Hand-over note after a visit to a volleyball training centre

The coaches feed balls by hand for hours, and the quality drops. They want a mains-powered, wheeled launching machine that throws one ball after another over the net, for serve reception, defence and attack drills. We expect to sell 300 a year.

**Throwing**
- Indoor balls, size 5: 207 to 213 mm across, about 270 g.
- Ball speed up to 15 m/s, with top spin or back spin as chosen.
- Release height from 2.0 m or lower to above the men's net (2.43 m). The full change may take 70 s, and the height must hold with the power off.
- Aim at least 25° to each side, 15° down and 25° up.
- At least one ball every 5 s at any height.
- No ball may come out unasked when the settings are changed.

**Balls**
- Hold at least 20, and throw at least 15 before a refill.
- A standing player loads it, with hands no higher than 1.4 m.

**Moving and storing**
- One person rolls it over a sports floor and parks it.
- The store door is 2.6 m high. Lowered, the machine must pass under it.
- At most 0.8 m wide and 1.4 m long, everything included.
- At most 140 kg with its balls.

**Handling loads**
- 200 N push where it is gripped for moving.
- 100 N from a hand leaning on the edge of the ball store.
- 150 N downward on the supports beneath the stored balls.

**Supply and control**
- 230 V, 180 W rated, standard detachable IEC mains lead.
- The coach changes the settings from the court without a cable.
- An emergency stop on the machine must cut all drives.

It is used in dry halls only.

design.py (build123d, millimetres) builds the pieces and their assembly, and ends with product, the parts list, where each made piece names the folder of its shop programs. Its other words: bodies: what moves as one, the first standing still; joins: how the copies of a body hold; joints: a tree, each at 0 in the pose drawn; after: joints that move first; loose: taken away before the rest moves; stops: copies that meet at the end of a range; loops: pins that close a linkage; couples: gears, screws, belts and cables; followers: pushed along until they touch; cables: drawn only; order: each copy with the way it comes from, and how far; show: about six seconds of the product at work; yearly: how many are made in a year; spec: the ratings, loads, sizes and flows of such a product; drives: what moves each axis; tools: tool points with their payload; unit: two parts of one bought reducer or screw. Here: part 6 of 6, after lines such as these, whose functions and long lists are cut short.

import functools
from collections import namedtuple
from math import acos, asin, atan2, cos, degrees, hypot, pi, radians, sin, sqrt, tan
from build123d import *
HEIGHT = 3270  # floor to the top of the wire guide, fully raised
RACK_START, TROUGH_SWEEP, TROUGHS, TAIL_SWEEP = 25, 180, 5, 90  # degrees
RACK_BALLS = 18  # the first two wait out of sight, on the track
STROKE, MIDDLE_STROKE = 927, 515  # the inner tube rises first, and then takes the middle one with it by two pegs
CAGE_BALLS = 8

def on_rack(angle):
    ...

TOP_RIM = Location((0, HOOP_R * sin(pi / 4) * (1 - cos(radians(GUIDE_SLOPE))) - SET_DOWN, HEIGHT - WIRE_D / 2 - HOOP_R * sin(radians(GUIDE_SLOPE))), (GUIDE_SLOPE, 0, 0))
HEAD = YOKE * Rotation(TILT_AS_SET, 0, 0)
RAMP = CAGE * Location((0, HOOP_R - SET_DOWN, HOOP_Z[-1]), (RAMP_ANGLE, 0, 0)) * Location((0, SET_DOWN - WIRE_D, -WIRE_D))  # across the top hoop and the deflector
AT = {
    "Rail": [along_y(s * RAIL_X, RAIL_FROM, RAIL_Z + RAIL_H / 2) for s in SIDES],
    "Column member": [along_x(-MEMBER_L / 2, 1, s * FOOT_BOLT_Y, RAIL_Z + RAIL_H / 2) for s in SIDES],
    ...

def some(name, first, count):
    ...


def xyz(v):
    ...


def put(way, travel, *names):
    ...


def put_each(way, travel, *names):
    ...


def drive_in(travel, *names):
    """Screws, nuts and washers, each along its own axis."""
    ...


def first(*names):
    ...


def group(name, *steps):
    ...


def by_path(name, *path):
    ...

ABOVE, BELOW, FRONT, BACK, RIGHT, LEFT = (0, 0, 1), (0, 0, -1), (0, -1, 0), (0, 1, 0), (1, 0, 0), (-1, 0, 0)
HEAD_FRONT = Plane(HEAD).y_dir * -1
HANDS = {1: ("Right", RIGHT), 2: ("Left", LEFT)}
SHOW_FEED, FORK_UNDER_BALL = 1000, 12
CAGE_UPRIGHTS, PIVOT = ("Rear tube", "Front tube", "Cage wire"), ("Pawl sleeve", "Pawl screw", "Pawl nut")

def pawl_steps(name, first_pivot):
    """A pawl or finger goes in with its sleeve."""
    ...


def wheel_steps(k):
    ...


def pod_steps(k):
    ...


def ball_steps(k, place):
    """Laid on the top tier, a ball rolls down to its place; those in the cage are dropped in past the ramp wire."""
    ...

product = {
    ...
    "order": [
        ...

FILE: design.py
        *group("electrics", first("Service panel"), put(BACK, 15, "Standoff", "Earth stud", "Cover stud"), put(FRONT, 20, "Main board"), drive_in(15, "Board screw"),
               put(FRONT, 20, "Power supply", "Terminal cover"), drive_in(10, "Supply washer"), drive_in(15, "Supply screw"),
               put(BACK, 40, "Mains inlet", "Mains rocker"), drive_in(15, "Inlet screw"), drive_in(10, "Inlet nut"), put_each(FRONT, 15, *some("Ring terminal", 1, 3), "Earth nut"),
               put(FRONT, 80, "Mains cover"), drive_in(15, "Cover nut")),
        *put(BACK, 100, "@electrics"), *put((0, 1, 1), 200, "@back"), *drive_in(15, "Back screw"),
        *group("top", first("Cap"), put(BELOW, 10, "Antenna")), *put(ABOVE, 150, "@top"), *drive_in(15, "Cap screw"),

        *group("guide", first("Guide half-1", "Guide half-3"), put(Plane(TOP_RIM).y_dir * -1, 20, "Guide half-2", "Guide half-4"), put(ABOVE, 90, "Picket")),
        *group("cage", first("Cage foot"), put(ABOVE, 20, "Cage lug", *CAGE_UPRIGHTS), put(ABOVE, 1560, "Cage ring", "Hoop"), put(ABOVE, 20, "Deflector"), by_path("Ramp wire", Plane(RAMP).y_dir * -10, Plane(RAMP).z_dir * 250),
               put(ABOVE, 150, "@guide"), put((0, -1, -0.4), 200, "Floor rail"),
               put(LEFT, 60, "Cage bracket"), put(BELOW, 20, "Strut"), put(FRONT, 20, "Side link"), put(FRONT, 20, "Cross link"), put(ABOVE, 40, "Link sleeve"),
               put(LEFT, 80, "Cable chain"), drive_in(15, "Chain screw"), drive_in(15, "Cage plug", "Strut plug", "Conduit fitting"),
               pawl_steps("Pawl", 1), put(ABOVE, 15, "Guide shoe"), drive_in(15, "Shoe screw")),
        *put(ABOVE, 130, "@cage"),

        *group("pan bearing", first("Pan housing"), put(ABOVE, 20, "Outer ring-1", "Inner ring-1"), put(BELOW, 40, "Bearing spacer"), put(BELOW, 20, "Outer ring-2", "Inner ring-2")),
        *group("pan drive", first("Motor hat"), put(ABOVE, 30, "Pan motor", "Pan shaft"), drive_in(30, "Pan motor screw"), put(BELOW, 30, "Pan pinion"), drive_in(20, "Pinion screw")),
        *group("pan unit", first("Bridge"), put(BELOW, 20, "@pan bearing"), drive_in(20, "Housing screw"), put(ABOVE, 70, "Pan spindle"), put(BELOW, 15, "Circlip"),
               put(BELOW, 80, "Sensor-4"), drive_in(60, *some("Sensor nut", 7, 2)), put(ABOVE, 20, "Pan gear"),
               put(ABOVE, 20, "Terminal strip", "Cable bush"), drive_in(20, "Strip screw")),
        *by_path("@pan unit", (0, 0, 100), (0, -400, 0)), *drive_in(30, "Bridge screw"), *drive_in(50, "Link bolt"),
        *put(ABOVE, 60, "@pan drive"), *drive_in(60, "Hat screw"), *put(ABOVE, 100, "Pan box"), *drive_in(15, "Box screw"),
        *group("yoke", first("Beam"), put(ABOVE, 20, "Yoke arm"), put(ABOVE, 20, "Yoke rib"), put(RIGHT, 20, "Anchor post"), put(RIGHT, 20, "Anchor rib"),
               put(BACK, 60, "Hood"), drive_in(15, "Hood screw"), drive_in(25, "Beam plug"), put(ABOVE, 10, "Grommet")),
        *put(ABOVE, 40, "@yoke"), *drive_in(70, "Spindle screw"),

        *wheel_steps(1), *wheel_steps(2),
        *[step for k, (hand, _) in HANDS.items() for step in group(f"{hand} side", first(f"{hand} cheek"), put(HEAD_FRONT, 20, f"Mouth strip-{k}"))],
        *group("head", [{"put": ["@Right side"]}], put(LEFT, 300, "@wheel unit 1", "@wheel unit 2"), put(LEFT, 60, "@Left side"), drive_in(20, *some("Bar screw", 5, 4), *some("Bar screw", 13, 4)),
               put(HEAD_FRONT * -1, 250, "Chute"), *[by_path(f"Chute strip-{k}", Vector(way) * -20, Plane(HEAD).z_dir * -60, HEAD_FRONT * 400) for k, (_, way) in HANDS.items()], drive_in(20, "Chute screw"),
               drive_in(10, "Pin dowel"), drive_in(10, "Drive pin", "Idle pin"), drive_in(15, "Pin screw")),
        *put(FRONT, 450, "@head"), *[step for k, (_, way) in HANDS.items() for step in put(way, 40, f"Tilt bearing-{k}", f"Tilt ring-{k}")], *drive_in(20, "Bearing screw"),
        *put(RIGHT, 15, "Tilt lever"), *drive_in(10, "Tilt washer"), *drive_in(20, "Tilt screw"), *drive_in(30, "Pinch screw"),
        *put(RIGHT, 50, "Tilt actuator", "Tilt rod"), *drive_in(40, "Shoulder screw"), *pod_steps(1), *pod_steps(2),
        *[step for k, place in enumerate(AT["Volleyball"], 1) for step in ball_steps(k, place)],
    ],
    "show": [
        {"move": {"feeder": SHOW_FEED, "fed ball": SHOW_FEED - FORK_UNDER_BALL, "upper wheel": 720, "lower wheel": 720, "pan": -25, "tilt": -10}, "seconds": 1.4},
        {"move": {"feeder": 0, "fed ball": 0, "upper wheel": 1440, "lower wheel": 1440, "pan": 25}, "seconds": 1.4},
        {"move": {"lift": -STROKE, "pan": 0, "tilt": 35, "upper wheel": 2520, "lower wheel": 2520}, "seconds": 1.8},
        {"move": {"lift": 0, "tilt": 0, "upper wheel": 3600, "lower wheel": 3600}, "seconds": 1.8},
    ],
    "spec": {"size": [None, None, HEIGHT], "grams": 102000 + 270 * (RACK_BALLS + CAGE_BALLS), "volts": 230, "watts": 180,
             "loads": [{"on": "Handle-1", "newtons": 200, "way": FRONT}, {"on": "Rack pad-4", "newtons": 150, "way": BELOW},
                       {"on": "Trough-1", "newtons": 100, "way": BELOW, "at": xyz(on_rack(RACK_START - 90) * Location((321, 0, 19)))}]},  # a hand that leans on the lip
}
